I'd like us to do a solar Mars rover kit: a little six-wheeled toy that children of eight and up build at the kitchen table and then put out in the sun. It needs a drill on the nose and a dish on the deck that both turn while it drives, plus a camera head, flag, beacon and aerials for looks. The child should be able to aim the camera and the front wheels by hand, and tip the solar panel from flat to at least 50 degrees for a low sun. No battery at all. We're set on the small panel class that gives 1 V and 0.24 W in full sun, and on that it should crawl along at about 0.1 m/s on a smooth floor or terrace.

It's a cheap product and we expect to sell 100,000 a year. Built up, it has to stay within 250 mm long, 140 wide and 140 high, however the wheels and panel are set, and weigh no more than 160 g. Kids will lean on it with something like 15 N while they shove it along, and that mustn't wreck the drive.

Most of it should go together by hand, with a small screwdriver at most and no glue. Anything too fiddly for an eight-year-old can come ready assembled. It also has to pass the European toy safety rules for that age. How it's made and who supplies what is up to you.

# The design

**What 0.24 W can turn**

Everything starts from the panel: 1 V and 240 mA at best. Three things must turn, the wheels, the drill and the dish. A small coreless motor, 7 x 16 mm, draws 110 mA at its working point, so one for each job would want 330 mA, and the panel can't give that. One motor must do all three. It then runs at its working point on a little under half of full sun.

That motor gives 0.07 mN m at 9,500 rpm. On 33.5 mm wheels, 0.1 m/s is 57 rpm, so I need about 168 to 1. Three equal stages would each be 5.5 to 1, with a 55-tooth wheel at module 0.5. The last wheel sits on the axle, only 16.75 mm above the floor. The well round my 36-tooth wheel has a radius of 12.4; a 55-tooth wheel would add 4.75 and put the well below the floor. Four stages of 10 to 36 teeth give 3.6^4 = 168, and the well clears the floor by 4.3 mm. The three compound gears between motor and axle are identical.

At 90 % a mesh the axle gets 0.07 x 168 x 0.66 = 7.7 mN m. Against that, 5 % rolling resistance on 1.35 N of rover takes 1.1 mN m, and axle friction about 0.4. A 10 g drill overhanging its bearing takes perhaps 1.5 to 2 at the axle. That leaves about half in hand. Stalled in full sun, the motor gives 17.6 mN m, or 0.9 N at the tread after friction; the driven wheels grip about 0.3 N, so on a smooth floor the rover slips first.

**Six wheels, two of them working**

Driving all six wheels means more gears and friction from the same small motor. I drive the middle pair on one axle, without a differential. But six wheels on a stiff frame never all stand level, and the driven pair could be left in the air. So I relieve the front wheels' stubs by 0.5 mm underneath: those wheels lie on the floor under their own weight and can rise before they carry anything. I estimate that the driven pair then keeps about 1 N of the 1.35 N, still to be weighed.

The front wheels hang on brackets, each with a split pin that snaps through an eye in the side arm and swivels a full turn. The arms look like rocker suspension, but each is one rigid ABS moulding. A real rocker would add pivots and parts. The relieved stubs take up 0.5 mm; on a terrace a higher lip can lift the driven pair, so they must be tried there, and cut deeper if it does.

**A gearbox that hangs on its axle**

If the gearbox were fixed to the housing, the axle would run in four bores, two in the arms and two in the case, and any misalignment would pinch it. The arms alone carry the axle. The gearbox hangs on it with 0.35 mm of freedom in the well; a slotted rib sets it sideways and a fork in the upper housing takes its torque.

From the axle gear an idler drives a cross shaft at 64 rpm. Drill and dish stand square to that shaft. Bevel gears would need both members set accurately along their axes, and the drill's bearing is in another moulding. I use crown gears with plain spur pinions, because such a pinion may slide. The drill's has 3.3 mm of tooth over a crown band of 1.7 mm. The drill makes 133 rpm and the dish 121.

Now the child's push. With 15 N on the driven wheels and a friction of 0.3, they skid at 15 x 0.3 x 16.75 = 75 N mm, four times what the stalled motor gives. At the axle gear's 9 mm pitch radius that is 8.4 N on a tooth 1.5 mm wide. The root, drawn 0.85 mm thick, has a form factor of about 0.24 and sees 8.4 / (1.5 x 0.5 x 0.24) = 47 MPa. Acetal yields near 65, so it takes a single shove. The 2.5 mm steel axle carries 7.5 N at 8.25 mm outside its bearing, or 40 MPa, and its steel yields above 200.

**Where the panel goes**

Flat on the deck is the obvious place, but the main deck is 39 mm long and 51 wide, and a frame for a 60 x 35 panel measures 63 x 42. It would also bury the deck fittings. I hang it behind the tail between two supports, on pivots through its middle, so its weight hardly turns it. The left pivot has crush ribs that hold the setting, and the right one runs free. A key at each end of the frame meets stops in the supports at 0 and 60 degrees.

Two 0.7 mm cores run from the panel in a slack loop, enter at the tail, and pass two ridges that take a pull off the motor. Panel and motor come wired together, so the frame has a slit to lay the lead in. There is no battery and no switch: shade stops the rover.

**Moulding for a child's hands**

At 100,000 kits and ten gears a kit, I need a million gears a year, two kinds with face teeth. Moulding in acetal is the sensible way, with no gate on a running face. The rest is ABS with walls of about 1 mm, since every gram costs drive. That makes 47 different mouldings. Masts and aerials lie in the parting, so their collars lean by 3 degrees. The axle and cross shaft are cold-headed from steel wire; turning the axle from 4 mm bar, the size of its collar, would make chips of about 60 % of it. Motor, wired panel, three 2 x 24 pins and six 2.3 x 6 screws are bought.

The child's joints are pegs 0.06 mm under their holes, with narrow crush ribs that measure 0.1 mm over them, at about 20 N a peg. Where three pegs or more join two mouldings, unequal shrinkage can jam them. So the housings, cladding, arms, panel frame and pedestal have slots, 0.3 mm longer than wide, that point at one centre; only two ribs bear in each. The nose panel's four holes stay round, and their places will need tuning at the mould.

**Order of building**

Pressing gears on knurled shafts is no job for a child, so the gearbox comes closed with four screws. It drops into the lower housing, the lead is laid in, and the upper housing closes over both. Cladding, nose with drill, arms, wheels and brackets follow, then the deck blocks, then the panel between its supports with the last two screws, and last the camera, masts and dish. Pegs pull out again and the gearbox unscrews, but the lead stays soldered.

**Check against the brief**

- Size: met. 223 mm long over drill and panel, 127 high at the dish, and 124 wide with both front wheels swung out; 250, 140 and 140 are allowed.
- Mass: met on estimate. I budgeted 120 g, but the pieces add up to nearer 138 g of the 160 allowed. To be weighed.
- Speed on 1 V and 0.24 W: met by calculation at 0.099 m/s; to be tested in the sun.
- Drill and dish turning with the wheels: met, at 133 and 121 rpm.
- Panel tilt: met, 0 to 60 degrees.
- Camera and front wheels aimed by hand: met. The camera nods 26 degrees each way.
- 15 N shove: to be tested. The axle holds by the sum above, and the axle gear's teeth for a single shove, but the 10-tooth pinion that meets this gear has thinner tooth roots and sees about 56 MPa. Both need root fillets, which aren't in the model yet. That pinion, the arms, the thin deck, the gear's grip on its knurl, and a shove while the drill or dish is held are to be tested.
- Hand assembly: to be tested. The housings need about 60 N if all six pegs go in at once, and the cladding rather more; if that's too much, the ribs must be lower. The child needs no glue and drives two screws.
- Toy safety: to be tested to EN 71-1, -2 and -3 and EN IEC 62115. Drill, flag, aerial and spire end in balls. Bare, the spire's tip would be only 1.6 mm wide, and a child who bends over the rover could get it in the eye, so a ball of 4.4 mm covers it, as wide as the drill's. The aerial's is 3.6 mm; both must grow if they fail.
- Cost: not costed. 47 mouldings is a lot of tooling for a cheap kit; tools and pieces must be priced before release.

Some weak spots stay open. Neither drill nor dish has a slip clutch, so a child who holds one stalls the whole train. With the dish held, a shove puts 75 / 2.14 / 3 = 11.7 N on 1.3 mm of its pinion's teeth, about 68 MPa before losses, so its socket needs a clutch. The gear meshes have little overlap to spare when all play adds up, so gauge their centres on the first mouldings. Peg and pivot friction depends on tuning the moulds, and the tail block and front bracket have steep shut-offs that will wear unless they get more slope. With 4.3 mm under the well, it is a rover for smooth ground.

design.py (build123d, millimetres) builds the pieces and their assembly, and ends with product, the parts list, where each made piece names the folder of its shop programs. Its other words: bodies: what moves as one, the first standing still; joins: how the copies of a body hold; joints: a tree, each at 0 in the pose drawn; stops: copies that meet at the end of a range; couples: gears, screws, belts and cables; rolls: how it runs on the floor; cables: drawn only; order: each copy with the way it comes from, and how far; show: about six seconds of the product at work; along: threaded on before the wire is fixed; yearly: how many are made in a year; spec: the ratings, loads, sizes and flows of such a product; drives: what moves each axis; tools: tool points with their payload. Part 1 of 3:

FILE: design.py
"""Solar Mars rover kit, engineering build. x runs from the housing's front face to the tail; -y is the rover's left."""
import math

from build123d import *


def polar(radius, angle, about=(0, 0)):
    return (about[0] + radius * math.cos(math.radians(angle)), about[1] + radius * math.sin(math.radians(angle)))


def bearing(a, b):
    return math.degrees(math.atan2(b[1] - a[1], b[0] - a[0]))


def apex(a, from_a, b, from_b, side):
    """The point at these distances from a and b, to the left (1) or the right (-1) of the way from a to b."""
    span = math.dist(a, b)
    return polar(from_a, bearing(a, b) + side * math.degrees(math.acos((from_a**2 + span**2 - from_b**2) / (2 * from_a * span))), a)


def both_sides(points):
    return [(x, side * y) for x, y in points for side in (-1, 1)]


def shifted(points, by):
    return [(x + by[0], y + by[1]) for x, y in points]


# Mouldings and fits
WALL = 1.0  # thin, as a solar drive has little to spare
THIN, FLOOR, FIRM = 0.95, 1.05, 1.1  # the lightest skins, the panel's tray, and walls that are short or loaded
DRAFT = 0.6
SHOULDER_DRAFT = 3  # on the collars of rods that are moulded lying down
BLEND = 0.6  # on the outer edges
PEG_PLAY, RIB_GRIP = 0.06, 0.1  # what the child presses: its core is so much under its hole, and the lands of four crush ribs so much over it
CRUSH_H, CRUSH_W, RIB_L = (PEG_PLAY + RIB_GRIP) / 2, 0.15, 1.5  # a rib's height, its land, and the length that it grips over: about 20 N a peg, in or out
TIGHT, PIN_GRIP, GEAR_GRIP = 0.06, 0.02, 0.08  # what the maker presses: interference of a stem, of a pin and of a gear on its knurl
SLOT_TRAVEL = 0.3  # where three pegs or more join two mouldings, their holes are so much longer than wide and point at one centre: the two may shrink unlike
WIDE_LAND = 2 * CRUSH_W  # in a slot only two ribs bear; so wide, they hold the cladding and the pedestal as four would
PRELOAD = 0.08  # each prong of a split pivot is sprung by so much
PLAY = 0.2  # a running fit in mouldings
END_PLAY = 0.15
LEAD_IN = 0.3
PEG = 3.0
PEG_L = 2.2
PLUG = 4.0  # the foot of each mast
PLUG_L, SLEEVE_L = 4.0, 3.2
RIVET = 1.6
SCREW_D, SCREW_L, SCREW_HEAD, SCREW_HEAD_H = 2.3, 6, 4.4, 1.9  # TAPPING 2.3x6
PILOT, SCREW_CLEAR, SCREW_WEB = 1.8, 2.5, 1.2

# Wheels, axle and caps
WHEEL_D, WHEEL_W, WHEEL_EDGE_D, WHEEL_INSIDE_D = 33.5, 13.2, 31, 29.4  # the rim is cored thinner from its open side
WHEEL_GROOVES, GROOVE_W, GROOVE_NOTCH = 10, 2.2, 0.8
GROOVE_FLOOR = [(15.7, 0), (15.2, 3.6), (14, WHEEL_W / 2)]  # radius and height, from the tread's middle to the face
WHEEL_DISH = [(4.5, 2.8), (7.5, 3.5), (12.6, 5.6)]  # radius and height of the spoked face
WHEEL_WINDOWS = 8
WHEEL_WINDOW = [(4.9, 0.5), (7, 1.8), (10.3, 2.6), (12.3, 2.2)]  # half of one, from the hub out
WHEEL_RIBS, WHEEL_RIB_DEPTH = 4, 1.6  # behind every other spoke
HUB_FACE, HUB_END, FREE_HUB_D, DRIVEN_HUB_D = 2.8, -6.1, 8.3, 5.2
DRIVEN_HUB_END, AXLE_PLAY = -7.9, 0.35  # the hub takes two diameters of the axle, and clears the arm by so much
STUB_D, STUB_COLLAR_D = 6.0, 7.2
HUB_PLAY = 0.25
FRONT_FLOAT = 0.5  # the front stubs are relieved underneath: their wheels can rise, and leave the weight on the driven pair
AXLE_D, AXLE_L = 2.5, 79
AXLE_SEAT_D, AXLE_COLLAR_D, AXLE_COLLAR_L = 2.8, 4, 0.9  # the gear passes freely over the wheel's knurl, and stops on the collar
AXLE_X, AXLE_Z, WHEEL_PITCH, WHEEL_Y = 31, WHEEL_D / 2, 50, 42.2
REAR_X, SWIVEL_X, SWIVEL_Y = AXLE_X + WHEEL_PITCH, AXLE_X - WHEEL_PITCH, 45
CAP_D, CAP_H, CAP_DISH_D, CAP_CROSS, CAP_PIN_L = 8.6, 1.6, 5.6, (4.2, 0.6), 3.5

# Housings
LENGTH, HALF = 104, 25.5
BASE_WALL = 1.15  # the lower housing carries all the rest
FLOOR_Z, FRONT_DECK, MAIN_DECK, TAIL_DECK = 25, 58, 64.5, 60
DRILL_Z = AXLE_Z + 24.5
TAIL_PEG = (99, 50.5)
TAIL_PEG_AF, TAIL_PEG_Y = 5.2, 29.8
SLOPE_X = 36  # the deck steps up at 45 degrees from here
DECK_LINE = [(SLOPE_X, FRONT_DECK), (SLOPE_X + MAIN_DECK - FRONT_DECK, MAIN_DECK), (81.7, MAIN_DECK), (84.5, TAIL_DECK)]
RIM_LINE = [(-40, DRILL_Z), (58, DRILL_Z), (76, TAIL_PEG[1]), (LENGTH + 40, TAIL_PEG[1])]
KEEL_LINE = [(78, FLOOR_Z), (80.5, 34), (LENGTH + 3, 50)]
WELL_R, WELL_HALF, WELL_SLOPES, WELL_DRAFT = 12.4, 23.2, (38, 30), 2
WELL_CHEEK_Y, WELL_CHEEK_W = 24.8, 1.2  # the lip round the axle's slot
BELLY_TOP = [(44, 20), (57.5, 20), (73, 11.5)]
BELLY_FOOT, BELLY_DEPTH = [(44, 16), (56, 15), (68, 8)], 3
AXLE_SLOT_SLOPE = 11
GEARBOX_FLOAT = 0.35  # the arms alone carry the axle; the gearbox hangs on it and is free by so much in the well, so that no bore pinches
GUIDE_PLAY, GUIDE_X, GUIDE_TOPS, GUIDE_W = 0.03, 6.5, (32, 39.5), 2.2  # a slotted rib sets the crown gear's distance from the drill: its left and right tops
FORK_W, FORK_Y = 4.5, 17.5  # two ribs astride the gearbox's top lug take its torque
NOSE_OPENING = 13
BOSSES = both_sides([(2.6, 23), (53.5, 23)])
TAIL_BOSSES, TAIL_BOSS_TOP = both_sides([(100.5, 20.5)]), 55
BOSS_D, BOSS_BORE, BOSS_PIN_L, POST_D = 4.5, 2.2, 3, 3.6
BOSS_CENTRE = (LENGTH / 2, 0)  # the slots in the bosses point at it, and centre the housings on each other
TAIL_RIBS = [(84, 39), (88.5, 41.5), (94.5, 45.2)]  # x and top
LOW_PEG_Z, HIGH_PEG_Z = 28.5, 54.75
LOWER_PEGS = [(2.75, LOW_PEG_Z), (40, LOW_PEG_Z), (75.75, LOW_PEG_Z)]
UPPER_PEGS = [(2.75, HIGH_PEG_Z), (34, HIGH_PEG_Z), (62.5, 60.75)]
SIDE_CENTRE = (BOSS_CENTRE[0], DRILL_Z)  # the cladding's slots point at this place on the rim
NOSE_PEG_Y, SIDE_PEG_L, NOSE_PEG_L = 22, 1.8, 3.2  # the nose panel's upper pegs are long, as the drill pulls on them
LEAD_Y, LEAD_NOTCH, LEAD_D = -16.5, (2.6, 1.8), 0.7
LEAD_RIDGES, LEAD_RIDGE = [(94.5, 50.2), (99, 49.2)], (1.3, 2.4)  # x and edge of a ridge in each housing: they wave the lead and take a pull off the motor
LEAD_CHEEKS, LEAD_CHEEK_TOP = (93.5, 102.7), 53  # from and to: the lead lies between them, clear of the rim, while the housing is closed
RECESS = 0.3
TAIL_RECESS, SLOPE_PANEL, SLOPE_PANEL_Y = (17.4, 46), (4.6, 11), 17.5

# Side cladding
CLAD_Y, CLAD_TAIL_Y, CLAD_BAND_Z, CLAD_BAND_Y = 28.3, 26.6, 32, 26.9
CLAD_OUTLINE = [(0, FLOOR_Z), (79, FLOOR_Z), (84.7, 59), DECK_LINE[2], DECK_LINE[1], DECK_LINE[0], (0, FRONT_DECK)]
CLAD_TAIL = [(79, 33), (LENGTH, 49), (LENGTH, TAIL_DECK), (82, TAIL_DECK)]
CLAD_TAIL_STRIPS = [[(82, 57.5), (LENGTH, 57.5), (LENGTH, TAIL_DECK), (82, TAIL_DECK)], [(79, 33), (96, 43.9), (95, 45.9), (79, 35.7)]]
CLAD_TAB = [(-4, FLOOR_Z + 1), (-2.6, AXLE_Z + 0.5), (2.6, AXLE_Z + 0.5), (4, FLOOR_Z + 1)]  # about the axle
CLAD_NOTCH = [(52, FLOOR_Z), (60, FLOOR_Z), (59.3, 28.5), (52.7, 28.5)]
CLAD_SEAM_X = 16  # this seam runs on over the sloping band
CLAD_SEAMS = [[(82.5, 51.3), (63.5, 51.3), (61.2, 49), (61.2, 33.5)], [(CLAD_SEAM_X, 41), (CLAD_SEAM_X, CLAD_BAND_Z)], [(32.3, 52.7), (27, 48)]]
SEAM = (0.6, 0.2)  # wide, deep
CLAD_RIVETS = [(44.5, 62), (79.25, 62), (79.25, 47.5), (65, 47.5), (19, 35), (2, 35), (30.3, 55)]
BOLT_D, BOLT_AF, BOLT_H, TAIL_BOLT = 5, 2.8, 0.8, (101.2, 56)
TANK_X, TANK_W, TANK_Z, TANK_H = 53, 10, (44.3, 52.7, 61.5), 3.6  # the box on the pipe: foot, knee and top
TANK_CAP_Z, TANK_VENT = 57, [(-2.9, 45.5), (2.9, 45.5), (2.1, 50.7), (-2.1, 50.7)]
PIPE_D, PIPE = 3.2, [(42.5, 56.5), (70, 56.5), (73.7, 61.5)]
PIPE_SLEEVE_D, PIPE_SLEEVES = 3.9, [(45.2, 48.5), (57.5, 66.5)]
SCOOP_X, SCOOP_W, SCOOP_Z, SCOOP_H = 7.3, 12.6, (41.3, 51, 52.7), 2.4
SCOOP_VENT = [(-3.4, 42.3), (3.4, 42.3), (2, 48.5), (-2, 48.5)]
ARM_PAD_D, ARM_PAD_Y, ARM_POST_D, ARM_SEAT_D, ARM_SEAT_L = 14.5, 29, 6.2, 5, 2.8

# Nose panel: u runs to the left, s forward
NOSE_SIDE = [(0, FLOOR_Z), (2, FLOOR_Z), (3, 27.3), (3, 41.7), (5, 43.7), (5, FRONT_DECK - 0.2), (0, FRONT_DECK)]  # s, z
NOSE_PLAN = [(0, CLAD_Y), (1.2, CLAD_Y - 0.05), (5.5, 26.3)]  # s, u
NOSE_LOW, NOSE_BOSS_D, JOURNAL_D = 3, 8.2, 5.5
NOSE_BOSS_L, NOSE_BOSS_BACK = 7.6, 2.2  # the drill's bearing, ahead of the housing and in it: long, so that the overhang costs little friction
NOSE_RIBS, NOSE_SPIGOT_L = 6, 1.1  # ribs carry the bearing to the four pegs and the rim, and run on into the housing's opening as a spigot
NOSE_RAM_U, NOSE_RAM = 23, [(3.4, 30), (4.4, 31.5), (3.4, 38.5), (4.4, 40), (3.4, 42.5)]  # diameter, and the height it reaches
NOSE_PLATE = [(6.5, 27.3), (19.5, 27.3), (19.5, 29.5), (15.5, 33.5), (10.5, 33.5), (6.5, 29.5)]
NOSE_STUDS = [(9.5, 29), (13, 29), (16.5, 29), (11.3, 31.7), (14.7, 31.7)]
NOSE_COMB_U, NOSE_COMB_Z, NOSE_COMB_PITCH = 14, 37, 3.6
NOSE_VENT, NOSE_VENT_AT, NOSE_SLOT, NOSE_SLOT_PITCH, NOSE_KNOB = (19, 13.5), (-14.2, 35.5), (14.5, 3.2), 6, (-22, 29.8)

# Side arms and front brackets
ARM_BOSSES = [(21.25, 45), (41.5, 38.5), (71.5, 38.5)]
ARM_CENTRE, ARM_ENDS = ARM_BOSSES[1], ARM_BOSSES[::2]  # the middle seat is round and locates the arm; the other two are slots that point at it
ARM_BOSS_D, ARM_FACE_Y, ARM_Y, ARM_RIVET_R, ARM_RIVETS = 14, 36.6, 32.5, 5.7, 8
ARM_ROD, ARM_SLEEVE, ARM_SLEEVE_END, LINK_ROOT_X, LINK_SLEEVE_END, LINK_DROP = 4.4, 6.4, 59, 16.5, -1, 0.4
GROOVE_SHARE = 0.45  # the thick rods are cored from behind, by a groove so wide
LEG_D, LEG_Y, LEG_DISC_T = 4.4, 31.5, 1.1
EYE_D, EYE_BORE, EYE_H, EYE_Z = 9.2, 6, 4.8, 38.2
EYE_LEAD_IN, EYE_LEAD_ANGLE = 0.45, 25
BRACKET_W, BRACKET_LEG_Y, BRACKET_LEG_T, BRACKET_UNDER, BRACKET_TOP = 12.6, 6.4, 1.8, 17.8, 19.7
BRACKET_HOLLOW, BRACKET_HOLLOW_DEPTH = [(-4.3, 2), (4.3, 2), (4.7, 18), (-4.7, 18)], 1.4  # under the pad, measured from the leg
BRACKET_PAD_D, BRACKET_HUB = 14, [(14, 0.9), (9, 3.4), (5.6, 5.7)]  # diameter, and height over the leg
FRONT_WHEEL_OFFSET = WHEEL_W / 2 + 0.4 - BRACKET_LEG_Y
SNAP_BARB, SNAP_HEAD, SNAP_FLATS, SNAP_GAP = 0.3, 2.2, 2.2, 1.5  # the gap is between the heads
PRONG_T, PRONG_ROOT_R, PRONG_RUB = (1.15, 1.0), 0.45, 0.9  # thick at the root and at the neck: the prongs bend under 2 % as the barbs pass
SWIVEL_PLAY, SWIVEL_END_PLAY = 0.1, 0.2  # the eye stands on the bracket, and the barbs have room to spring out over it

# Gear train: places are (x, z); heights run to the left from the case's parting, which holds the dish shaft
MODULE, PRESSURE_ANGLE, BACKLASH, CENTRE_PLAY, SHIFT = 0.5, 20, 0.08, 0.05, 0.25
PINION_TEETH, WHEEL_TEETH, IDLER_TEETH, CROSS_TEETH = 10, 36, 28, 32
ADDENDUM, DEDENDUM = 1, 1.24  # modules: contact ratio 1.1 or more, with each gear pushed to the far side of its pin
# The crown meshes are coarser, as their gears run in different mouldings: 1.28 deep, and a contact ratio over 1.1 when all play opens them by 0.3
CROWN_MODULE, CROWN_SHIFT, CROWN_ADDENDUM, CROWN_DEDENDUM, CROWN_LAND = 0.6, 0.3, 0.5, 0.96, 0.24  # the shift is the pinions'
INNER_CROWN_TEETH, DISH_TEETH, OUTER_CROWN_TEETH, DRILL_TEETH = 19, 10, 25, 12
CROWN_BAND, CROWN_PLAY = (0.96, 1.06, 1.19), 0.05  # a tooth's sections as shares of the pitch radius, and the gap at the face that takes both crowns' thrust
STAGE = WHEEL_TEETH / PINION_TEETH
STAGE_SPAN = MODULE * (PINION_TEETH + WHEEL_TEETH) / 2 + CENTRE_PLAY
DISH_X, DISH_Y = 12, 14
AXLE_AT, MOTOR_AT, CROSS_AT = (AXLE_X, AXLE_Z), (25.5, 37), (DISH_X, DRILL_Z)
LOW_PIN = apex(AXLE_AT, STAGE_SPAN, MOTOR_AT, STAGE_SPAN, -1)
HIGH_PIN = polar(STAGE_SPAN, 75, LOW_PIN)
IDLER_AT = apex(AXLE_AT, MODULE * (WHEEL_TEETH + IDLER_TEETH) / 2 + CENTRE_PLAY, CROSS_AT, MODULE * (IDLER_TEETH + CROSS_TEETH) / 2 + CENTRE_PLAY, 1)
PIN_D, PIN_L, GEAR_PLAY, PIN_FUNNEL = 2, 24, 0.15, 0.5  # the funnels in the left shell gather the pins
GEAR_BORE = PIN_D + GEAR_PLAY
GEAR_HUB_D, PINION_W, WHEEL_T, WEB_RECESS, COMPOUND_L = 3.9, 6.6, 1.5, 0.5, 8.7
CASE_RIGHT, CASE_SHALLOW, CASE_DEEP = 6.8, 5.8, 14.4
GEAR_FLOOR, PIN_SEAT, PIN_BOSS_D = -5.5, 3.2, 4.2  # each pin stands so deep in the right shell
THRUST_AT = GEAR_FLOOR - 0.1
PIN_AT = THRUST_AT - PIN_SEAT
THIRD_AT, SECOND_AT, FIRST_AT = GEAR_FLOOR, GEAR_FLOOR + (COMPOUND_L + 0.1) / 2, GEAR_FLOOR + COMPOUND_L + 0.1
AXLE_HUB_L, IDLER_HUB_L, MOTOR_PINION_W, MOTOR_PINION_FLOOR = 5, 9.7, 4.4, 0.8  # the motor's shaft stops on its pinion's floor
INNER_CROWN_AT, OUTER_CROWN_AT = -CROWN_MODULE * DISH_TEETH / 2, DISH_Y - CROWN_MODULE * DRILL_TEETH / 2  # their pitch planes
CROSS_JOURNAL_D, CROSS_SHOULDERS, CROSS_FROM = 3, (-1.5, CASE_SHALLOW + 0.5), -8.4  # each crown gear is pressed up to a shoulder
CROSS_BOSS_D, CROWN_HUB_D = 5.2, 4.8  # the cross shaft's long bearing in the left shell, on which the dish pinion stands
WHEEL_ROOM, CROSS_ROOM, SMALL_ROOM = 9.9, 8.9, 3.8
DEEP_LOBES = [(AXLE_AT, WHEEL_ROOM), (LOW_PIN, WHEEL_ROOM), (HIGH_PIN, WHEEL_ROOM), (MOTOR_AT, SMALL_ROOM), (IDLER_AT, SMALL_ROOM), ((23.5, 32.5), SMALL_ROOM), ((29.5, 42), 6.5)]
SHALLOW_LOBES = [(CROSS_AT, CROSS_ROOM), (IDLER_AT, 8.1), ((21, 39), 8)]
LUG_D, LUG_SMALL_D, LUG_BORE = 6.8, 2 * SCREW_D, 4.8
LUG_ROOTS = [(CROSS_AT, CROSS_ROOM, 238), (CROSS_AT, CROSS_ROOM, 44), (HIGH_PIN, WHEEL_ROOM, 80), (LOW_PIN, WHEEL_ROOM, 12)]
LUGS = [polar(room + LUG_D / 2, angle, lobe) for lobe, room, angle in LUG_ROOTS]
DOWEL_LUG, DOWEL_LUG_D, DOWEL = polar(CROSS_ROOM + 1.9, 135, CROSS_AT), 3.8, 1.8
AXLE_BOSS_D, AXLE_BOSS_L = 5, (2.7, 5)  # right, left
AXLE_STOP_D, AXLE_STOP_PLAY = 5.4, AXLE_PLAY + END_PLAY  # a half sleeve in the left shell stops the axle's collar, and keeps its gear on the idler while the wheels are off
DRILL_STEM_D, DISH_STEM_D, STEM_FLAT = 3, 4, 0.35  # the flat is so deep
DISH_JOURNAL_D, DISH_COLLAR_D, DISH_COLLAR_Z, DISH_FLANGE_D, DISH_FLANGE_Z = 5, 7.2, 53.2, 6.2, 49.45  # the dish's lower bearing; the pedestal is its upper one
DISH_PINION_Z, DISH_PINION_W, DISH_FOOT_D, DISH_CORE_D = DRILL_Z + 5, 2.3, 2.4, 1.8
SOCKET_D, SOCKET_Z, SOCKET_TOP, MAST_HEX, MAST_HEX_L = 8.6, DISH_COLLAR_Z + 0.3, 62.5, 5.5, 4.4
SOCKET_FOOT_D, SOCKET_FLANGE_D, SOCKET_FLANGE_Z = 7, 10.4, FRONT_DECK - THIN - GEARBOX_FLOAT - FIRM  # under the deck: it keeps the socket on its stem when the mast is pulled out
DRILL_PINION_W, DRILL_STEM_L, DRILL_END_X = 3.3, 7, NOSE_BOSS_BACK + PLAY
MOTOR_D, MOTOR_L, MOTOR_SHAFT_D, MOTOR_SHAFT_L, MOTOR_NOSE_D, MOTOR_TAG_PITCH = 7, 16, 1, 5, 2.5, 2.8  # coreless motor 7 x 16
MOTOR_FACE, SLEEVE_D, SLEEVE_END = CASE_DEEP - WALL, 9.2, 23
MOTOR_GRIP, MOTOR_PINION_AT = 0.06, MOTOR_FACE - MOTOR_SHAFT_L - MOTOR_PINION_FLOOR  # three straight ribs in the sleeve are so much under the can
MOTOR_RPM, MOTOR_TORQUE, MOTOR_STALL, MESH_EFFICIENCY = 9500, 0.00007, 0.00016, 0.9  # N m, at 0.11 A and at the panel's 0.24 A
HAND_PUSH, FLOOR_GRIP = 15, 0.3  # N with which a child bears on the rover while pushing it, and the wheels' friction

# Drill: lengths run forward from the housing's front face
FINS, FIN_AT, FIN_KEEL_R = 6, 9.2, 3.6
FIN_STATIONS = [(0, 1.9, 10.1, 18.3, 0.02), (10.5, 1.9, 8.3, 17.7, 0), (16, 1.9, 6.3, 14.4, 0), (44, 1.3, 1.9, 13.2, -0.75)]  # along, keel and rim half widths, rim radius, lean
FIN_RIB_AT, FIN_RIB_R, FIN_BOX_AT, FIN_BOX, FIN_STUD_AT, FIN_STUD_D = 16.5, 13.4, 28, (8, 4.4), 33.3, 2.4
BLADE_AT, BLADE, BLADE_R = 8.5, (12.4, 1.5), 8.2  # its middle, along the fin
CORE_D, CORE_FLANGE_D, CORE_DISC_AT, CORE_DISC_T, CORE_RIB_W = 4.4, 11, 22.4, 1.7, 1.1
TIP_AT, TIP_L, TIP_BALL, TIP_VANES, DRILL_TURN = 50.8, 22, 4.4, 4, 60
TIP_BASE, TIP_NECK = (8.9, 2.2, 1.9, 2.6), (1.8, 1.5, 1.4, 0.3)  # a vane's reach, its thickness at the middle and at the edge, and the blend between vanes

# Dish
DISH_R, DISH_DEPTH, DISH_GORES, DISH_T, DISH_HUB_D, DISH_HUB_L, DISH_RELIEF = 28, 15, 10, THIN, 6, 1.2, 0.25
DISH_RIB, DISH_PAD = 0.9, (14.5, 40, 3.6)  # a pad: from, to, wide
DISH_SPHERE = (DISH_R**2 + DISH_DEPTH**2) / (2 * DISH_DEPTH)
DISH_TILT, DISH_TURN, DISH_CLOCK = 32, -60, 14
MAST_Z = SOCKET_TOP - MAST_HEX_L
MAST_JOURNAL_D, MAST_FLARE = 10.6, (9.6, 71.5)  # the foot runs in the pedestal; above it, it narrows from this diameter up to this height
MAST_STEPS = [(7.6, 63.4), (MAST_JOURNAL_D, 66.4), (8.6, 74), (5.6, 92.6), (7.6, 94.2), (5.6, 95)]  # diameter, and the height it reaches
MAST_KNUCKLE_Z, MAST_KNUCKLE_D, MAST_KNUCKLE_L, MAST_NECK, MAST_PIN_L, MAST_CORE_L = 69, 6.6, 5.4, 2, 6, 22
FEED_L, FEED_BALL, FEED_FOOT_D, FEED_NECK_D, FEED_COLLAR_AT, FEED_COLLAR_D = 20.5, 5.4, 5.4, 2.9, 11.5, 7.3
FEED_CORE_L = 10

# Deck fittings: a block is its foot and its top, each (x0, x1, half width), and its height
PLINTH = 1
PEDESTAL = ((-10.5, 19.5, 10.25), (-5.8, 11, 7.6), 7.5)
PEDESTAL_HOLE, PEDESTAL_SLEEVE_L, PEDESTAL_LEDGE, PEDESTAL_PEGS, DECK_HOLE_D = MAST_JOURNAL_D + PLAY, 2.4, 0.6, [(-6, -7), (-6, 7), (10.5, 0)], 9.4
PEDESTAL_RECESS = [(-14, 2.2), (-6.8, 2.6), (-6.7, 10), (-14, 10)]  # the side view of the hollow in a block's front
TOWER_AT, TOWER = (59.5, 14), ((-13, 13, 10.75), (-7.5, 12, 9.3), 8.5)
TOWER_HOLE_X, TOWER_HOLE, TOWER_BOSS, TOWER_BOSS_END, TOWER_BOSS_H, TOWER_PEGS = 2, 8.2, 12.6, 10, 1.6, [(-5, -6), (9, 6)]
TOWER_RECESS = [(-16, -2), (-12.2, -2), (-12.1, 1), (-9.1, 5), (-9, 11), (-16, 11)]
TOWER_RIVETS = both_sides([(-5.3, 7), (10.3, 7.3)])
PLATE_AT, PLATE, PLATE_RING_X, PLATE_RING, PLATE_PEGS = (55, -13.5), (21, 19, 2.2), 2.2, (12.6, 8.2, 1.6), [(-6, 0), (7, 5)]
PLATE_RIBS, PLATE_RIB, PLATE_RIVETS = [(-8, 0), (-5.4, 0)], (1.5, 11), both_sides([(-8, 7.2), (8.2, 7.2)])
SPIRE_AT, SPIRE_BLOCK, SPIRE_PEGS = (74.7, -12.4), ((-6.3, 6.3, 7), (-5.4, 5.2, 5.6), 4.6), [(0, -4.4), (0, 4.4)]
TAIL_AT, TAIL_BLOCK, TAIL_PEGS = (93.5, 0), ((-8.2, 8.2, 22.25), (-5.2, 4.4, 19.3), 8.3), [(0, -16.5), (0, 16.5)]
TAIL_MAST_Y, TONGUE = 11.2, ((-19.2, -6, 5.2), (-16.5, -4, 5))
NAME_AT, NAME_HALF, NAME_PEGS = (32.5, -7.3), 11.2, [(6, -7), (6, 7)]
NAME_SIDE = [(0, 0), (SLOPE_X - NAME_AT[0], 0), (8.8, 8.8 - SLOPE_X + NAME_AT[0]), (7.6, 6.6), (0.7, 4.5)]
NAME_PLATE, NAME_RIVETS = both_sides([(2.4, 6.5), (7, 8.5)]), both_sides([(2, 9)])
SPARE_FRONT_HOLES, SPARE_MAIN_HOLES = [(29, -14), (5.5, -14), (19, -9), (19, -19), (30, 14)], [(63, -1)]
FLAG_AT, FLAG_TURN, FLAG_SOCKET_D, FLAG_SOCKET_H = (76.5, 18), -8, 7, 9.5
POLE_D, POLE_L, FLAG, FLAG_T = 4.6, 43.4, (21.5, 16.7), FIRM
POLE_BALL = 6.4
SPIRE_STEPS = [(5.8, 2), (4.4, 8.4), (7, 10), (4.4, 17), (5.8, 18.6), (3, 27)]
SPIRE_WAIST, SPIRE_TIP, SPIRE_R, SPIRE_T, SPIRE_TURN = 26.8, 36.3, 9, 1.7, -40
SPIRE_BALL = 4.4  # covers the narrow tip, for the sake of a child's eyes
AERIAL_STEPS = [(6.5, 1.2), (4.6, 14.2), (13.5, 15.9), (3.3, 20.2), (8.7, 21.8), (2.5, 30.5)]
AERIAL_BALL, AERIAL_L = 3.6, 31.3
BEACON_STEPS = [(6.6, 1.6), (4.2, 9.5), (8.6, 13.8), (13, 16.6)]
DRUM_D, DRUM_H, DRUM_SEAT_D, DRUM_SEAT_L = 11, 12.8, 8.9, 3

# Camera
CAMERA_AT, CAMERA_PAN, CAMERA_DIP, CAMERA_SWING, CAMERA_PEGS = (13.5, -14), 63, 19, 26, [(-3.5, 0), (3.5, 0)]
CAMERA_FOOT = [(11.5, 0), (11.4, 1.1), (8.2, 2.6), (5.3, 2.6), (5.2, 3.7), (3.8, 3.7), (3.75, 6.2)]
CAMERA_NOTCH, CAMERA_RIVET_R = (7.5, 10.3), 6.8  # a notch's width and the radius of its floor
PAN_L, PAN_SLIT, PAN_RUB = 4.9, 1.1, 1  # the yoke turns on a split pin
YOKE_INSIDE, YOKE_T, YOKE_W, YOKE_BAR_W, YOKE_RISE, YOKE_PIN_L, YOKE_HEAD_D = 16, 1.3, 6, 4, 7.5, 3, 4.6
CAMERA_W, CAMERA_H, CAMERA_L, CAMERA_R = 15.7, 11.6, 9.5, 2.2  # each shell's length
CAMERA_PINS, CAMERA_PIN_D = [(0, -3.7), (0, 3.7)], 2.2
BEZEL, BEZEL_H, LENS_D, LENS_PITCH, LENS_TEETH = (12.8, 8.2), 1.6, 4.2, 5, 10

# Solar panel, its frame and supports; a support's places are about the tail peg
PANEL, PANEL_T, PANEL_STRIP, PANEL_PADS, PANEL_PAD_D = (35, 60), 2, 1.2, [(-8, -12), (-8, -21)], 4
FRAME, FRAME_T, FRAME_WINDOW, FRAME_R = (42, 63), 3.5, (31.5, 57), 2
FRAME_PINS, FRAME_PIN_D, LEAD_HOLE = both_sides([(-19.2, 24), (19.2, 24)]), 1.6, (-5, LEAD_Y)
FRAME_CENTRE = (0, 0)  # the slots for the frame's pegs point at it, and keep the halves of each pivot in line
LEAD_SLIT = 1.2  # panel and motor come wired together: the lead is laid in from the side, behind the left support
PIVOT_SLIT = 0.25  # the upper half of the left pivot springs on this gap
FRAME_RIBS, FRAME_RIB_L, PANEL_Z = both_sides([(-14, 22), (14, 22)]), 6, FRAME_T - WALL - PANEL_T
PIVOT, PIVOT_D, PIVOT_Y, PIVOT_RING_D, TILT, TILT_KEY = (27.5, 28.3), 5, 34.7, 6.8, 60, (3.8, 1.2, 1.4)
SUPPORT_Y, SUPPORT_SKIRT_Y, SUPPORT_FOOT_Y, SUPPORT_ARM_Y, SUPPORT_CHEEK_Y = 31.7, 27.3, 34.2, 35, 36.2
SUPPORT_FOOT = [(1.9, -7.3), (8.4, -2.6), (9.6, 17.4), (1.2, 17.4), (-7.3, 1.6), (-3.9, -5.6)]
SUPPORT_NECK, SUPPORT_STEP = [(2.7, 16), (9.2, 16), (9.2, 20.6), (2.7, 20.6)], (10, 13, 0.8)  # the step: from, to, deep
SUPPORT_ARM = [(-2, 19.6), (18.2, 19.6), (39.5, 25.3), (40.2, 32.3), (7.6, 32.3), (-2, 24)]
SUPPORT_CHEEK_X, SUPPORT_NOSE_X, SUPPORT_NOSE_Y, SUPPORT_BORE = 18.2, 5.6, 29.8, 5.6

ADD, CUT, KEEP = Mode.ADD, Mode.SUBTRACT, Mode.INTERSECT
ORIGIN = [(0, 0)]


# Work planes, sketches and the features that many pieces share

def level(z):
    return Plane.XY.offset(z)


def left(y):
    """The plane so far to the left of the middle, facing left; its coordinates are x and z."""
    return Plane.XZ.offset(y)


def front(s):
    """The plane so far ahead of the housing, facing forward; its coordinates are -y and z."""
    return Plane((-s, 0, 0), x_dir=(0, -1, 0), z_dir=(-1, 0, 0))


def outline(points, radius=0, inset=0):
    with BuildSketch() as sketch:
        Polygon(*points, align=None)
        if inset:
            offset(amount=-inset, kind=Kind.INTERSECTION)
        if radius:
            fillet(sketch.vertices(), radius)
    return sketch.sketch


def mirrored(half):
    """An outline from its half on the +y side."""
    return [*half, *((x, -y) for x, y in reversed(half) if y)]


def discs(d, at=ORIGIN):
    with BuildSketch() as sketch:
        with Locations(*at):
            Circle(d / 2)
    return sketch.sketch


def slabs(length, width, at=ORIGIN, radius=0):
    with BuildSketch() as sketch:
        with Locations(*at):
            if radius:
                RectangleRounded(length, width, radius)
            else:
                Rectangle(length, width)
    return sketch.sketch


def hexagons(across, at=ORIGIN):
    with BuildSketch() as sketch:
        with Locations(*at):
            RegularPolygon(across / 2, 6, major_radius=False)
    return sketch.sketch


def strips(line, width):
    """A band with round ends along a line of points."""
    with BuildSketch() as sketch:
        for a, b in zip(line, line[1:]):
            with Locations(((a[0] + b[0]) / 2, (a[1] + b[1]) / 2)):
                SlotCenterToCenter(math.dist(a, b), width, rotation=bearing(a, b))
    return sketch.sketch


def cross(at=ORIGIN, size=CAP_CROSS):
    with BuildSketch() as sketch:
        with Locations(*at):
            Rectangle(*size)
            Rectangle(*size, rotation=90)
    return sketch.sketch


def stem_hole(d):
    """The hole for a pinion's stem, with the flat that carries the torque."""
    with BuildSketch() as sketch:
        Circle(d / 2)
        with Locations((d - STEM_FLAT, 0)):
            Rectangle(d, d, mode=CUT)
    return sketch.sketch


def pad(plane, sketch, height, draft=0, mode=ADD, blend=0):
    """Extrudes from the plane, backward if the height is negative, narrows by the draft, and rounds the far edge."""
    solid = extrude(sketch, amount=abs(height), taper=draft, mode=Mode.PRIVATE)
    if blend:
        solid = solid.fillet(blend, solid.edges().group_by(Axis.Z)[-1])
    add(plane * (solid if height > 0 else solid.mirror(Plane.XY)), mode=mode)


def across(sketch, half, mode=ADD):
    """Extrudes a side view to both sides."""
    extrude(Plane.XZ * sketch, amount=half, both=True, mode=mode)


def turned(plane, profile, at=ORIGIN, mode=ADD):
    """Revolves a profile of (radius, height) about the plane's normal at each place."""
    solid = revolve(Plane.XZ * (outline(profile) if isinstance(profile, list) else profile), Axis.Z, mode=Mode.PRIVATE)
    add([plane * Pos(*place) * solid for place in at], mode=mode)


def crush_rib(way=1, spare=0, land=CRUSH_W):
    """The section of a rib that stands on x = 0 and points along x; spare is height that is trimmed off afterwards."""
    half = [(-2 * CRUSH_H, land), (CRUSH_H + spare, land / 2)]
    return outline([(way * x, y) for x, y in mirrored(half)])


def rib_ring(d, way=1, count=4, start=0, land=CRUSH_W):
    """Crush ribs on a circle, pointing outward (1) or inward (-1); their lands lie on one circle."""
    with BuildSketch() as sketch:
        with PolarLocations(d / 2, count, start):
            add(crush_rib(way, CRUSH_H / 4, land))
        Circle(d / 2 + way * CRUSH_H, mode=KEEP if way > 0 else CUT)
    return sketch.sketch


def pegs(plane, hole, length, at=ORIGIN, root=0, grip=RIB_L, core=-PEG_PLAY, toward=None, land=CRUSH_W):
    """Pegs for a hole, with a lead-in. Their ribs grip over so much of its mouth; root is how far they start behind the plane, and core how much they are over the hole.
    Pegs for slots that point toward a centre have only the two ribs that bear on the flanks."""
    way, r, over = math.copysign(1, length), (hole + core) / 2, hole / 2 + RIB_GRIP
    end = min(abs(length) - LEAD_IN - 0.05, grip + 2 * LEAD_IN)
    count, start = (2, 90) if toward else (4, 0)
    with BuildPart() as peg:
        if grip:
            pad(level(-way * root), rib_ring(hole - PEG_PLAY, 1, count, start, land), way * (end + root))
            turned(level(0), [(0, -way * (root + 1)), (over, -way * (root + 1)), (over, way * (end - 0.45)), (r - CRUSH_H / 2, way * end), (0, way * end)], mode=KEEP)
        turned(level(0), [(0, -way * root), (r, -way * root), (r, length - way * LEAD_IN), (r - LEAD_IN, length), (0, length)])
    add([plane * Location(place, bearing(place, toward) if toward else 0) * peg.part for place in at])


def rub_ribs(d, z, length, start=0):
    """The two ribs on which the prongs of a split pin press in a bore of this diameter."""
    pad(level(z), rib_ring(d + 2 * (PRELOAD - CRUSH_H), count=2, start=start), length)


def bores(plane, d, depth, at=ORIGIN, draft=0, lead=LEAD_IN):
    """Holes with a lead-in; d is the size at the bottom."""
    way, mouth = math.copysign(1, depth), d / 2 + abs(depth) * math.tan(math.radians(draft))
    turned(plane, [(0, 0), (mouth + lead, 0), (mouth, way * lead), (d / 2, depth), (0, depth)], at, CUT)


def slots(plane, width, depth, at, toward, draft=0, lead=LEAD_IN):
    """Short slots with a lead-in, each pointing toward one centre; width is the size at the bottom."""
    mouth = width + 2 * abs(depth) * math.tan(math.radians(draft))
    for place in at:
        line = [polar(way * SLOT_TRAVEL / 2, bearing(place, toward), place) for way in (-1, 1)]
        pad(plane, strips(line, mouth), depth, draft, CUT)
        pad(plane, strips(line, mouth + 2 * lead), math.copysign(lead, depth), 45, CUT)


def rivets(plane, at, d=RIVET, root=0.3):
    turned(plane, [(0, -root), (d / 2, -root), (d / 2, 0.15 * d), (0.3 * d, 0.35 * d), (0, 0.4 * d)], at)


def rod(a, b, d, mode=ADD):
    way = Vector(b) - Vector(a)
    extrude(Plane(a, z_dir=way) * discs(d), amount=way.length, mode=mode)


def ball(at, d):
    with Locations(at):
        Sphere(d / 2, rotation=(0, 0, 37))


def spindle(steps, start=0):
    """The profile of a rod with collars, from (diameter, height reached); each collar thins toward its rim."""
    lean, points = math.tan(math.radians(SHOULDER_DRAFT)), [(0, start), (steps[0][0] / 2, start + steps[0][0] / 2 * math.tan(math.radians(SHOULDER_DRAFT)))]
    for (d, top), (next_d, _) in zip(steps, [*steps[1:], (0, 0)]):
        drop, edge = (d - next_d) / 2 * lean, min(abs(d - next_d) / 6, LEAD_IN)
        points += [(d / 2, top - drop - edge), (d / 2 - edge, top - drop), (next_d / 2, top)] if d > next_d else [(d / 2, top), (next_d / 2 - edge, top - drop), (next_d / 2, top - drop + edge)]
    return points


# Housings

def rim_side(way):
    """All that lies above (1) or below (-1) the line on which the housings meet."""
    return outline([*RIM_LINE, (RIM_LINE[-1][0], DRILL_Z + way * 70), (RIM_LINE[0][0], DRILL_Z + way * 70)])


def axle_slot(border=0):
    with BuildSketch() as slot:
        r, rise = AXLE_BOSS_D / 2 + GEARBOX_FLOAT + border, DRILL_Z - AXLE_Z + 1
        foot = polar(r, -AXLE_SLOT_SLOPE)
        top = (foot[0] + (rise - foot[1]) * math.tan(math.radians(AXLE_SLOT_SLOPE)), rise)
        with BuildLine(Location(AXLE_AT)):
            Polyline(foot, top, (-top[0], rise), (-foot[0], foot[1]))
            ThreePointArc((-foot[0], foot[1]), (0, -r), foot)
        make_face()
    return slot.sketch


def well_side(inset):
    with BuildSketch() as well:
        r, top = WELL_R - inset, FLOOR_Z + inset + 0.3
        feet = [polar(r, 180 + WELL_SLOPES[0], AXLE_AT), polar(r, -WELL_SLOPES[1], AXLE_AT)]
        tops = [(x + way * (top - z) * math.tan(math.radians(slope)), top) for (x, z), way, slope in zip(feet, (-1, 1), WELL_SLOPES)]
        with BuildLine():
            Polyline(feet[0], *tops, feet[1])
            ThreePointArc(feet[1], polar(r, 270, AXLE_AT), feet[0])
        make_face()
    return well.sketch


def lower_hull(inset):
    """The lower housing as a solid that runs on above its rim; with an inset, the room in it."""
    top = TAIL_BOSS_TOP + 5
    grow = 2 * (top - TAIL_PEG[1]) * math.tan(math.radians(DRAFT)) - 2 * inset
    with BuildPart() as well:
        across(well_side(min(inset, THIN)), HALF)
        pad(level(FLOOR_Z + 2), slabs(LENGTH, 2 * (WELL_HALF - inset), [(AXLE_X, 0)]), -FLOOR_Z, WELL_DRAFT, KEEP)
        if not inset:
            fillet([edge for edge in well.edges() if abs(edge.center().Y) > WELL_R and edge.center().Z < FLOOR_Z], 1.5 * BLEND)
    with BuildPart() as hull:
        across(outline([(-5, FLOOR_Z), *KEEL_LINE, (KEEL_LINE[-1][0], top + 5), (-5, top + 5)], inset=inset), HALF + 2)
        pad(level(top), slabs(LENGTH + grow, 2 * HALF + grow, [(LENGTH / 2, 0)]), FLOOR_Z - top - 1, DRAFT, KEEP)
        add(well.part)
        loft([level(FLOOR_Z + inset + 0.1) * outline(mirrored(BELLY_TOP), inset=inset), level(FLOOR_Z - BELLY_DEPTH + inset) * outline(mirrored(BELLY_FOOT), inset=inset / 2)], ruled=True)
    return hull.part


def upper_hull(inset):
    """The upper housing as a solid from its lowest rim up; with an inset, the room in it."""
    with BuildPart() as hull:
        across(outline([(-5, FLOOR_Z), (-5, FRONT_DECK), *DECK_LINE, (LENGTH + 5, TAIL_DECK), (LENGTH + 5, FLOOR_Z)], inset=inset), HALF + 2)
        pad(level(DRILL_Z), slabs(LENGTH - 2 * inset, 2 * (HALF - inset), [(LENGTH / 2, 0)]), MAIN_DECK - DRILL_Z + 1, DRAFT, KEEP)
    return hull.part


def housing_pegs(side_pegs, nose_z, nose_l, way):
    """Pegs for the cladding and the nose panel, and this housing's halves of the two hexagon pegs for the panel supports."""
    for side in (1, -1):
        pegs(left(side * HALF), PEG, side * SIDE_PEG_L, side_pegs, root=WALL / 2, toward=SIDE_CENTRE, land=WIDE_LAND)
    pegs(front(0), PEG, nose_l, [(-NOSE_PEG_Y, nose_z), (NOSE_PEG_Y, nose_z)], root=WALL / 2, grip=nose_l)
    half_hexagon = outline([polar(TAIL_PEG_AF / math.sqrt(3), way * angle, TAIL_PEG) for angle in (0, 60, 120, 180)])
    for side in (1, -1):
        pad(left(side * TAIL_PEG_Y), half_hexagon, side * (HALF - WALL / 2 - TAIL_PEG_Y))
        pad(left(side * TAIL_PEG_Y), discs(PILOT, [TAIL_PEG]), -side * SCREW_L, mode=CUT)

def gearbox_guide():
    """The slotted rib that the gearbox's front lug slides down in."""
    sides = [(DISH_Y - CASE_SHALLOW - GUIDE_PLAY, -1, GUIDE_TOPS[0]), (DISH_Y + CASE_RIGHT + GUIDE_PLAY, 1, GUIDE_TOPS[1])]
    rest = LUGS[0][1] - LUG_D / 2 - GEARBOX_FLOAT
    left_side, right_side = ([(y + way * (GUIDE_W + 0.3), FLOOR_Z), (y + way * GUIDE_W, top), (y + way * 0.6, top), (y, top - 1), (y, rest)] for y, way, top in sides)
    with BuildPart() as guide:
        extrude(Plane.YZ.offset(GUIDE_X) * outline([*left_side, *reversed(right_side)]), amount=WALL, both=True)
        pad(level(GUIDE_TOPS[1]), slabs(WALL, 4 * HALF, [(GUIDE_X, 0)]), FLOOR_Z - GUIDE_TOPS[1], -DRAFT, KEEP)
    return guide.part


def make_lower_housing():
    with BuildPart() as cheeks:
        across(axle_slot(WELL_CHEEK_W), HALF)
        pad(level(FLOOR_Z + 0.5), slabs(LENGTH, 2 * WELL_CHEEK_Y, [(AXLE_X, 0)]), -FLOOR_Z, WELL_DRAFT, KEEP)
        pad(level(0), slabs(LENGTH, 2 * (WELL_HALF - BASE_WALL + 0.1), [(AXLE_X, 0)]), DRILL_Z, mode=CUT)
    with BuildPart() as inside:
        pad(level(FLOOR_Z), discs(BOSS_D, BOSSES), DRILL_Z - FLOOR_Z, DRAFT)
        pad(level(DRILL_Z), discs(BOSS_D, TAIL_BOSSES), TAIL_BOSS_TOP - DRILL_Z, DRAFT)
        for x, top in TAIL_RIBS:
            pad(level(top - 5), slabs(FIRM, 2 * HALF - 7, [(x, 0)]), 5, DRAFT)
        pad(level(DRILL_Z), slabs(3, FIRM, shifted(TAIL_BOSSES, (2, 0))), TAIL_PEG[1] - DRILL_Z)  # ties to the back wall
        cradle_y = DISH_Y - CASE_DEEP - GEARBOX_FLOAT - WALL
        pad(level(0), slabs(WELL_R - 2, 1.4, [(AXLE_X, cradle_y)]), AXLE_Z + 2, DRAFT)  # the gearbox lies in it until the arms take the axle
        add(gearbox_guide())
        x, edge = LEAD_RIDGES[0]
        pad(level(DRILL_Z), slabs(LEAD_RIDGE[0], LEAD_NOTCH[0] + WALL, [(x, LEAD_Y)]), edge - DRILL_Z, DRAFT)
        start, end = LEAD_CHEEKS
        pad(level(LEAD_CHEEK_TOP), slabs(end - start, THIN, shifted(both_sides([(0, (LEAD_NOTCH[0] + THIN) / 2 + 0.1)]), ((start + end) / 2, LEAD_Y))), DRILL_Z - LEAD_CHEEK_TOP, -DRAFT)
        add(lower_hull(WALL / 2), mode=KEEP)
    with BuildPart() as housing:
        add(lower_hull(0))
        add(cheeks.part)
        add(lower_hull(BASE_WALL), mode=CUT)
        across(rim_side(1), HALF + 2, CUT)
        add(inside.part)
        slots(level(DRILL_Z), BOSS_BORE, -BOSS_PIN_L, BOSSES, BOSS_CENTRE)
        pad(level(DRILL_Z - BOSS_PIN_L), discs(BOSS_BORE - 0.1, BOSSES), FLOOR_Z + 1.5 + BOSS_PIN_L - DRILL_Z, DRAFT, CUT)
        slots(level(TAIL_BOSS_TOP), BOSS_BORE, -BOSS_PIN_L, TAIL_BOSSES, BOSS_CENTRE)
        pad(level(TAIL_BOSS_TOP - BOSS_PIN_L), discs(BOSS_BORE - 0.1, TAIL_BOSSES), -BOSS_PIN_L, DRAFT, CUT)
        across(axle_slot(), HALF + 2, CUT)
        pad(front(1), discs(NOSE_OPENING, [(0, DRILL_Z)]), -3, mode=CUT)
        pad(level(TAIL_PEG[1]), slabs(4, LEAD_NOTCH[0], [(LENGTH, LEAD_Y)]), -LEAD_NOTCH[1] / 2, mode=CUT)
        housing_pegs(LOWER_PEGS, LOW_PEG_Z, SIDE_PEG_L, -1)
    return housing.part


def slope_panels(depth, border, mode):
    """All that lies over two fields of the deck's slope, from so deep under it."""
    half, middle = SLOPE_PANEL[0] / 2 + border, ((DECK_LINE[0][0] + DECK_LINE[1][0]) / 2, (FRONT_DECK + MAIN_DECK) / 2)
    field = outline(shifted([(-half, -half - depth), (half, half - depth), (half, half + 2), (-half, half + 2)], middle))
    for y in (-SLOPE_PANEL_Y, SLOPE_PANEL_Y):
        pad(left(y - SLOPE_PANEL[1] / 2 - border), field, SLOPE_PANEL[1] + 2 * border, mode=mode)


def make_upper_housing():
    pedestal_holes, front_holes = shifted(PEDESTAL_PEGS, (DISH_X, DISH_Y)), shifted(CAMERA_PEGS, CAMERA_AT)
    main_holes = [*shifted(TOWER_PEGS, TOWER_AT), *shifted(PLATE_PEGS, PLATE_AT), *shifted(SPIRE_PEGS, SPIRE_AT)]
    sockets = [(FRONT_DECK, PEG, PEG_L, front_holes), (MAIN_DECK, PEG, PEG_L, main_holes), (TAIL_DECK - RECESS, PEG, PEG_L, shifted(TAIL_PEGS, TAIL_AT)), (MAIN_DECK, PLUG, PLUG_L, [FLAG_AT])]
    with BuildPart() as inside:
        pad(level(MAIN_DECK), discs(POST_D, BOSSES), DRILL_Z - MAIN_DECK, DRAFT)
        pad(level(TAIL_DECK), discs(POST_D, TAIL_BOSSES), TAIL_BOSS_TOP - TAIL_DECK, DRAFT)
        pad(level(FRONT_DECK), slabs(4, FIRM, [(LUGS[1][0], FORK_Y)]), LUGS[1][1] + LUG_D / 2 + GEARBOX_FLOAT - FRONT_DECK, DRAFT)  # keeps the gearbox in the well
        (x, z), reach = LUGS[2], (LUG_D + FIRM) / 2 + GUIDE_PLAY
        pad(level(z - 0.5), slabs(FIRM, FORK_W, [(x - reach, FORK_Y), (x + reach, FORK_Y)]), MAIN_DECK - z, -DRAFT)
        pad(level(TAIL_DECK), slabs(TAIL_RECESS[0] + 2 * WALL, 2 * HALF, [TAIL_AT]), -RECESS - THIN)  # the deck follows its recesses
        for z, d, length, places in [(FRONT_DECK, PEG, PEG_L, pedestal_holes), *sockets]:
            pad(level(z), discs(d + 2 * WALL, places), -length, DRAFT)  # sleeves under the deck
        x, edge = LEAD_RIDGES[1]
        pad(level(TAIL_DECK), slabs(*LEAD_RIDGE, [(x, LEAD_Y)]), edge - TAIL_DECK, DRAFT)
        slope_panels(RECESS + WALL * math.sqrt(2), WALL / 2, ADD)
        add(upper_hull(WALL / 2), mode=KEEP)
    with BuildPart() as housing:
        add(upper_hull(0))
        add(upper_hull(THIN), mode=CUT)
        across(rim_side(-1), HALF + 2, CUT)
        add(inside.part)
        pegs(level(DRILL_Z), BOSS_BORE, PLAY - BOSS_PIN_L, BOSSES, toward=BOSS_CENTRE)
        pegs(level(TAIL_BOSS_TOP), BOSS_BORE, PLAY - BOSS_PIN_L, TAIL_BOSSES, toward=BOSS_CENTRE)
        pad(front(1), discs(NOSE_OPENING, [(0, DRILL_Z)]), -3, mode=CUT)
        pad(level(TAIL_PEG[1]), slabs(4, LEAD_NOTCH[0], [(LENGTH, LEAD_Y)]), LEAD_NOTCH[1] / 2, mode=CUT)
        pad(level(TAIL_DECK), slabs(*TAIL_RECESS, [TAIL_AT]), -RECESS, mode=CUT)
        slope_panels(RECESS, 0, CUT)
        bores(level(FRONT_DECK), DECK_HOLE_D, -WALL, [(DISH_X, DISH_Y)])
        slots(level(FRONT_DECK), PEG, -PEG_L, pedestal_holes, (DISH_X, DISH_Y))  # they centre the pedestal on the dish's axis
        for z, d, length, places in [*sockets, (FRONT_DECK, PEG, WALL, SPARE_FRONT_HOLES), (MAIN_DECK, PEG, WALL, SPARE_MAIN_HOLES)]:
            bores(level(z), d, -length, places)
        pad(level(MAIN_DECK), discs(PEG, shifted(NAME_PEGS, NAME_AT)), FRONT_DECK - MAIN_DECK - WALL, mode=CUT)
        housing_pegs(UPPER_PEGS, HIGH_PEG_Z, NOSE_PEG_L, 1)
    return housing.part


# Cladding

def scoop(x, width, heights, rise, vent, inset=0):
    """A box on the cladding whose lower part slopes into the wall; with an inset, the room in it."""
    foot, knee, top = heights
    with BuildPart() as box:
        side = [(-CLAD_Y + 2, foot + 2 * inset), (-CLAD_Y - 0.3 + inset, foot + 2 * inset), (-CLAD_Y - rise + inset, knee), (-CLAD_Y - rise + inset, top), (-CLAD_Y + 2, top)]
        extrude(Plane.YZ.offset(x) * outline(side), amount=width, both=True)
        pad(left(CLAD_Y - 2), slabs(width + 0.6 - 2 * inset, top - foot + 0.3 - 2 * inset, [(x, (top + foot) / 2 - 0.15)]), rise + 3, 7, KEEP)
        if inset:
            pad(left(CLAD_Y - 3), outline(shifted(vent, (x, 0)), inset=-0.3 - inset), rise + 3, mode=CUT)
        else:
            pad(left(CLAD_Y + rise), outline(shifted(vent, (x, 0)), inset=-0.3), -rise, 8, CUT)
    return box.part


def make_left_cladding():
    skin, band = CLAD_Y - THIN, [(-CLAD_BAND_Y, FLOOR_Z), (-CLAD_Y, CLAD_BAND_Z), (-CLAD_Y - 1, CLAD_BAND_Z), (-CLAD_Y - 1, FLOOR_Z)]
    band_face = Plane((CLAD_SEAM_X, -CLAD_BAND_Y, FLOOR_Z), x_dir=(1, 0, 0), z_dir=(0, FLOOR_Z - CLAD_BAND_Z, CLAD_BAND_Y - CLAD_Y))
    band_seam = [(0, -1), (0, math.dist(*band[:2]))]
    with BuildPart() as room:
        pad(left(HALF), outline(CLAD_OUTLINE, inset=FIRM), skin - HALF)
        extrude(Plane.YZ * outline(shifted(band, (WALL, 0.3))), amount=LENGTH, both=True, mode=CUT)
        pad(left(HALF), discs(BOLT_D + 0.4, UPPER_PEGS + LOWER_PEGS), skin - HALF, mode=CUT)
        pad(left(HALF), outline(CLAD_NOTCH, inset=-WALL), skin - HALF, mode=CUT)
        for seam in CLAD_SEAMS:
            pad(left(skin), strips(seam, SEAM[0] + WALL), -SEAM[1], mode=CUT)
        pad(band_face, strips(band_seam, SEAM[0] + WALL - 0.1), -THIN - SEAM[1] - 0.05, mode=CUT)
    with BuildPart() as cladding:
        pad(left(HALF), outline(CLAD_OUTLINE), CLAD_Y - HALF)
        fillet([edge for edge in cladding.edges().group_by(Axis.Y)[0] if edge.center().X > 1 and edge.center().Z > CLAD_BAND_Z], 1.5 * BLEND)
        extrude(Plane.YZ * outline(band), amount=LENGTH, both=True, mode=CUT)
        pad(left(HALF), outline(CLAD_TAIL), CLAD_TAIL_Y - HALF)
        for strip in CLAD_TAIL_STRIPS:
            pad(left(HALF), outline(strip), CLAD_TAIL_Y - HALF + 0.4)
        pad(left(HALF), outline(shifted(CLAD_TAB, (AXLE_X, 0))), WALL)
        pad(left(HALF), discs(AXLE_D + 1.5, [AXLE_AT]), WALL, mode=CUT)
        pad(left(CLAD_BAND_Y - 0.4), outline(CLAD_NOTCH), 2, mode=CUT)
        for seam in CLAD_SEAMS:
            pad(left(CLAD_Y), strips(seam, SEAM[0]), -SEAM[1], mode=CUT)
        pad(band_face.offset(-SEAM[1]), strips(band_seam, SEAM[0] - 0.02), 2 * SEAM[1], mode=CUT)
        # pipe, tank and air scoop
        run = [(x, -CLAD_Y - PIPE_D / 2 + 1.7, z) for x, z in PIPE]
        with BuildPart(mode=Mode.PRIVATE) as pipe:
            with BuildLine() as path:
                FilletPolyline(*run, radius=5)
            sweep(Plane(run[0], z_dir=(1, 0, 0)) * discs(PIPE_D), path.line)
            for start, end in PIPE_SLEEVES:
                rod((start, *run[0][1:]), (end, *run[0][1:]), PIPE_SLEEVE_D)
            pad(left(skin + 0.3), slabs(3 * LENGTH, 3 * LENGTH), 5, mode=KEEP)
        add(pipe.part)
        rivets(left(CLAD_Y + 1.1), [PIPE[0], PIPE[-1]], PIPE_D + 0.4, root=1.4)
        add(scoop(TANK_X, TANK_W, TANK_Z, TANK_H, TANK_VENT))
        add(scoop(SCOOP_X, SCOOP_W, SCOOP_Z, SCOOP_H, SCOOP_VENT))
        add(room.part, mode=CUT)
        add(scoop(TANK_X, TANK_W, TANK_Z, TANK_H, TANK_VENT, FIRM), mode=CUT)
        add(scoop(SCOOP_X, SCOOP_W, SCOOP_Z, SCOOP_H, SCOOP_VENT, FIRM), mode=CUT)
        pad(left(CLAD_Y + TANK_H), discs(BOLT_D, [(TANK_X, TANK_CAP_Z)]), 0.8, 10)
        pad(left(CLAD_Y + TANK_H + 0.8), cross([(TANK_X, TANK_CAP_Z)]), -0.4, mode=CUT)
        # bolt heads over the peg holes, and rivets
        for places, top in ((UPPER_PEGS, CLAD_Y + BOLT_H), (LOWER_PEGS, CLAD_Y + 0.35), ([TAIL_BOLT], CLAD_TAIL_Y + 0.55)):
            pad(left(HALF + 0.5), discs(BOLT_D, places), top - HALF - 0.5)
            pad(left(top), hexagons(BOLT_AF, places), -0.2, mode=CUT)
        slots(left(HALF), PEG, SIDE_PEG_L + 0.1, UPPER_PEGS + LOWER_PEGS, SIDE_CENTRE)
        rivets(left(CLAD_Y), CLAD_RIVETS, 2)
        pad(left(HALF), hexagons(TAIL_PEG_AF + PLAY, [TAIL_PEG]), 2, mode=CUT)
        # pads and posts for the side arm
        post_top = ARM_FACE_Y - WALL
        pad(left(CLAD_Y - 0.5), discs(ARM_PAD_D, ARM_BOSSES), ARM_PAD_Y - CLAD_Y + 0.5)
        pad(left(ARM_PAD_Y), discs(ARM_POST_D, ARM_BOSSES), post_top - ARM_SEAT_L - 0.2 - ARM_PAD_Y, 2)
        pegs(left(post_top - ARM_SEAT_L), ARM_SEAT_D, ARM_SEAT_L, [ARM_CENTRE], root=0.5)
        pegs(left(post_top - ARM_SEAT_L), ARM_SEAT_D, ARM_SEAT_L, ARM_ENDS, root=0.5, toward=ARM_CENTRE)
        bores(left(post_top), PEG, -CAP_PIN_L, ARM_BOSSES)
        pad(left(skin), discs(ARM_PAD_D - 2 * FIRM, ARM_BOSSES), ARM_PAD_Y - WALL - skin, mode=CUT)
        pad(left(ARM_PAD_Y - WALL), discs(ARM_POST_D - 2 * FIRM, ARM_BOSSES), 3, 2, CUT)
    return cladding.part


def make_right_cladding():
    with BuildPart() as cladding:
        add(mirror(make_left_cladding(), Plane.XZ, mode=Mode.PRIVATE))
    return cladding.part


def nose_hull(inset):
    with BuildPart() as hull:
        across(outline([(3, FLOOR_Z), *((-s, z) for s, z in NOSE_SIDE[1:-1]), (3, FRONT_DECK + 0.12)], inset=inset), CLAD_Y + 1)
        pad(level(FLOOR_Z), outline(mirrored([(3, CLAD_Y), *((-s, u) for s, u in NOSE_PLAN)]), inset=inset), FRONT_DECK, mode=KEEP)
        pad(front(0), slabs(3 * CLAD_Y, 3 * FRONT_DECK), 10, mode=KEEP)
        if not inset:
            fillet([edge for edge in hull.edges() if edge.center().X < -NOSE_PLAN[1][0] - 1 and edge.center().Z > FRONT_DECK - 1], 1.5 * BLEND)
    return hull.part


def nose_ribs(height, draft=0, mode=ADD):
    """They run from the drill's bearing to the pegs, and up and down to the rim."""
    for k in range(NOSE_RIBS // 2):
        pad(front(0) * Location((0, DRILL_Z, 0), (0, 0, 90 + 360 * k / NOSE_RIBS)), slabs(2 * HALF, WALL), height, draft, mode)
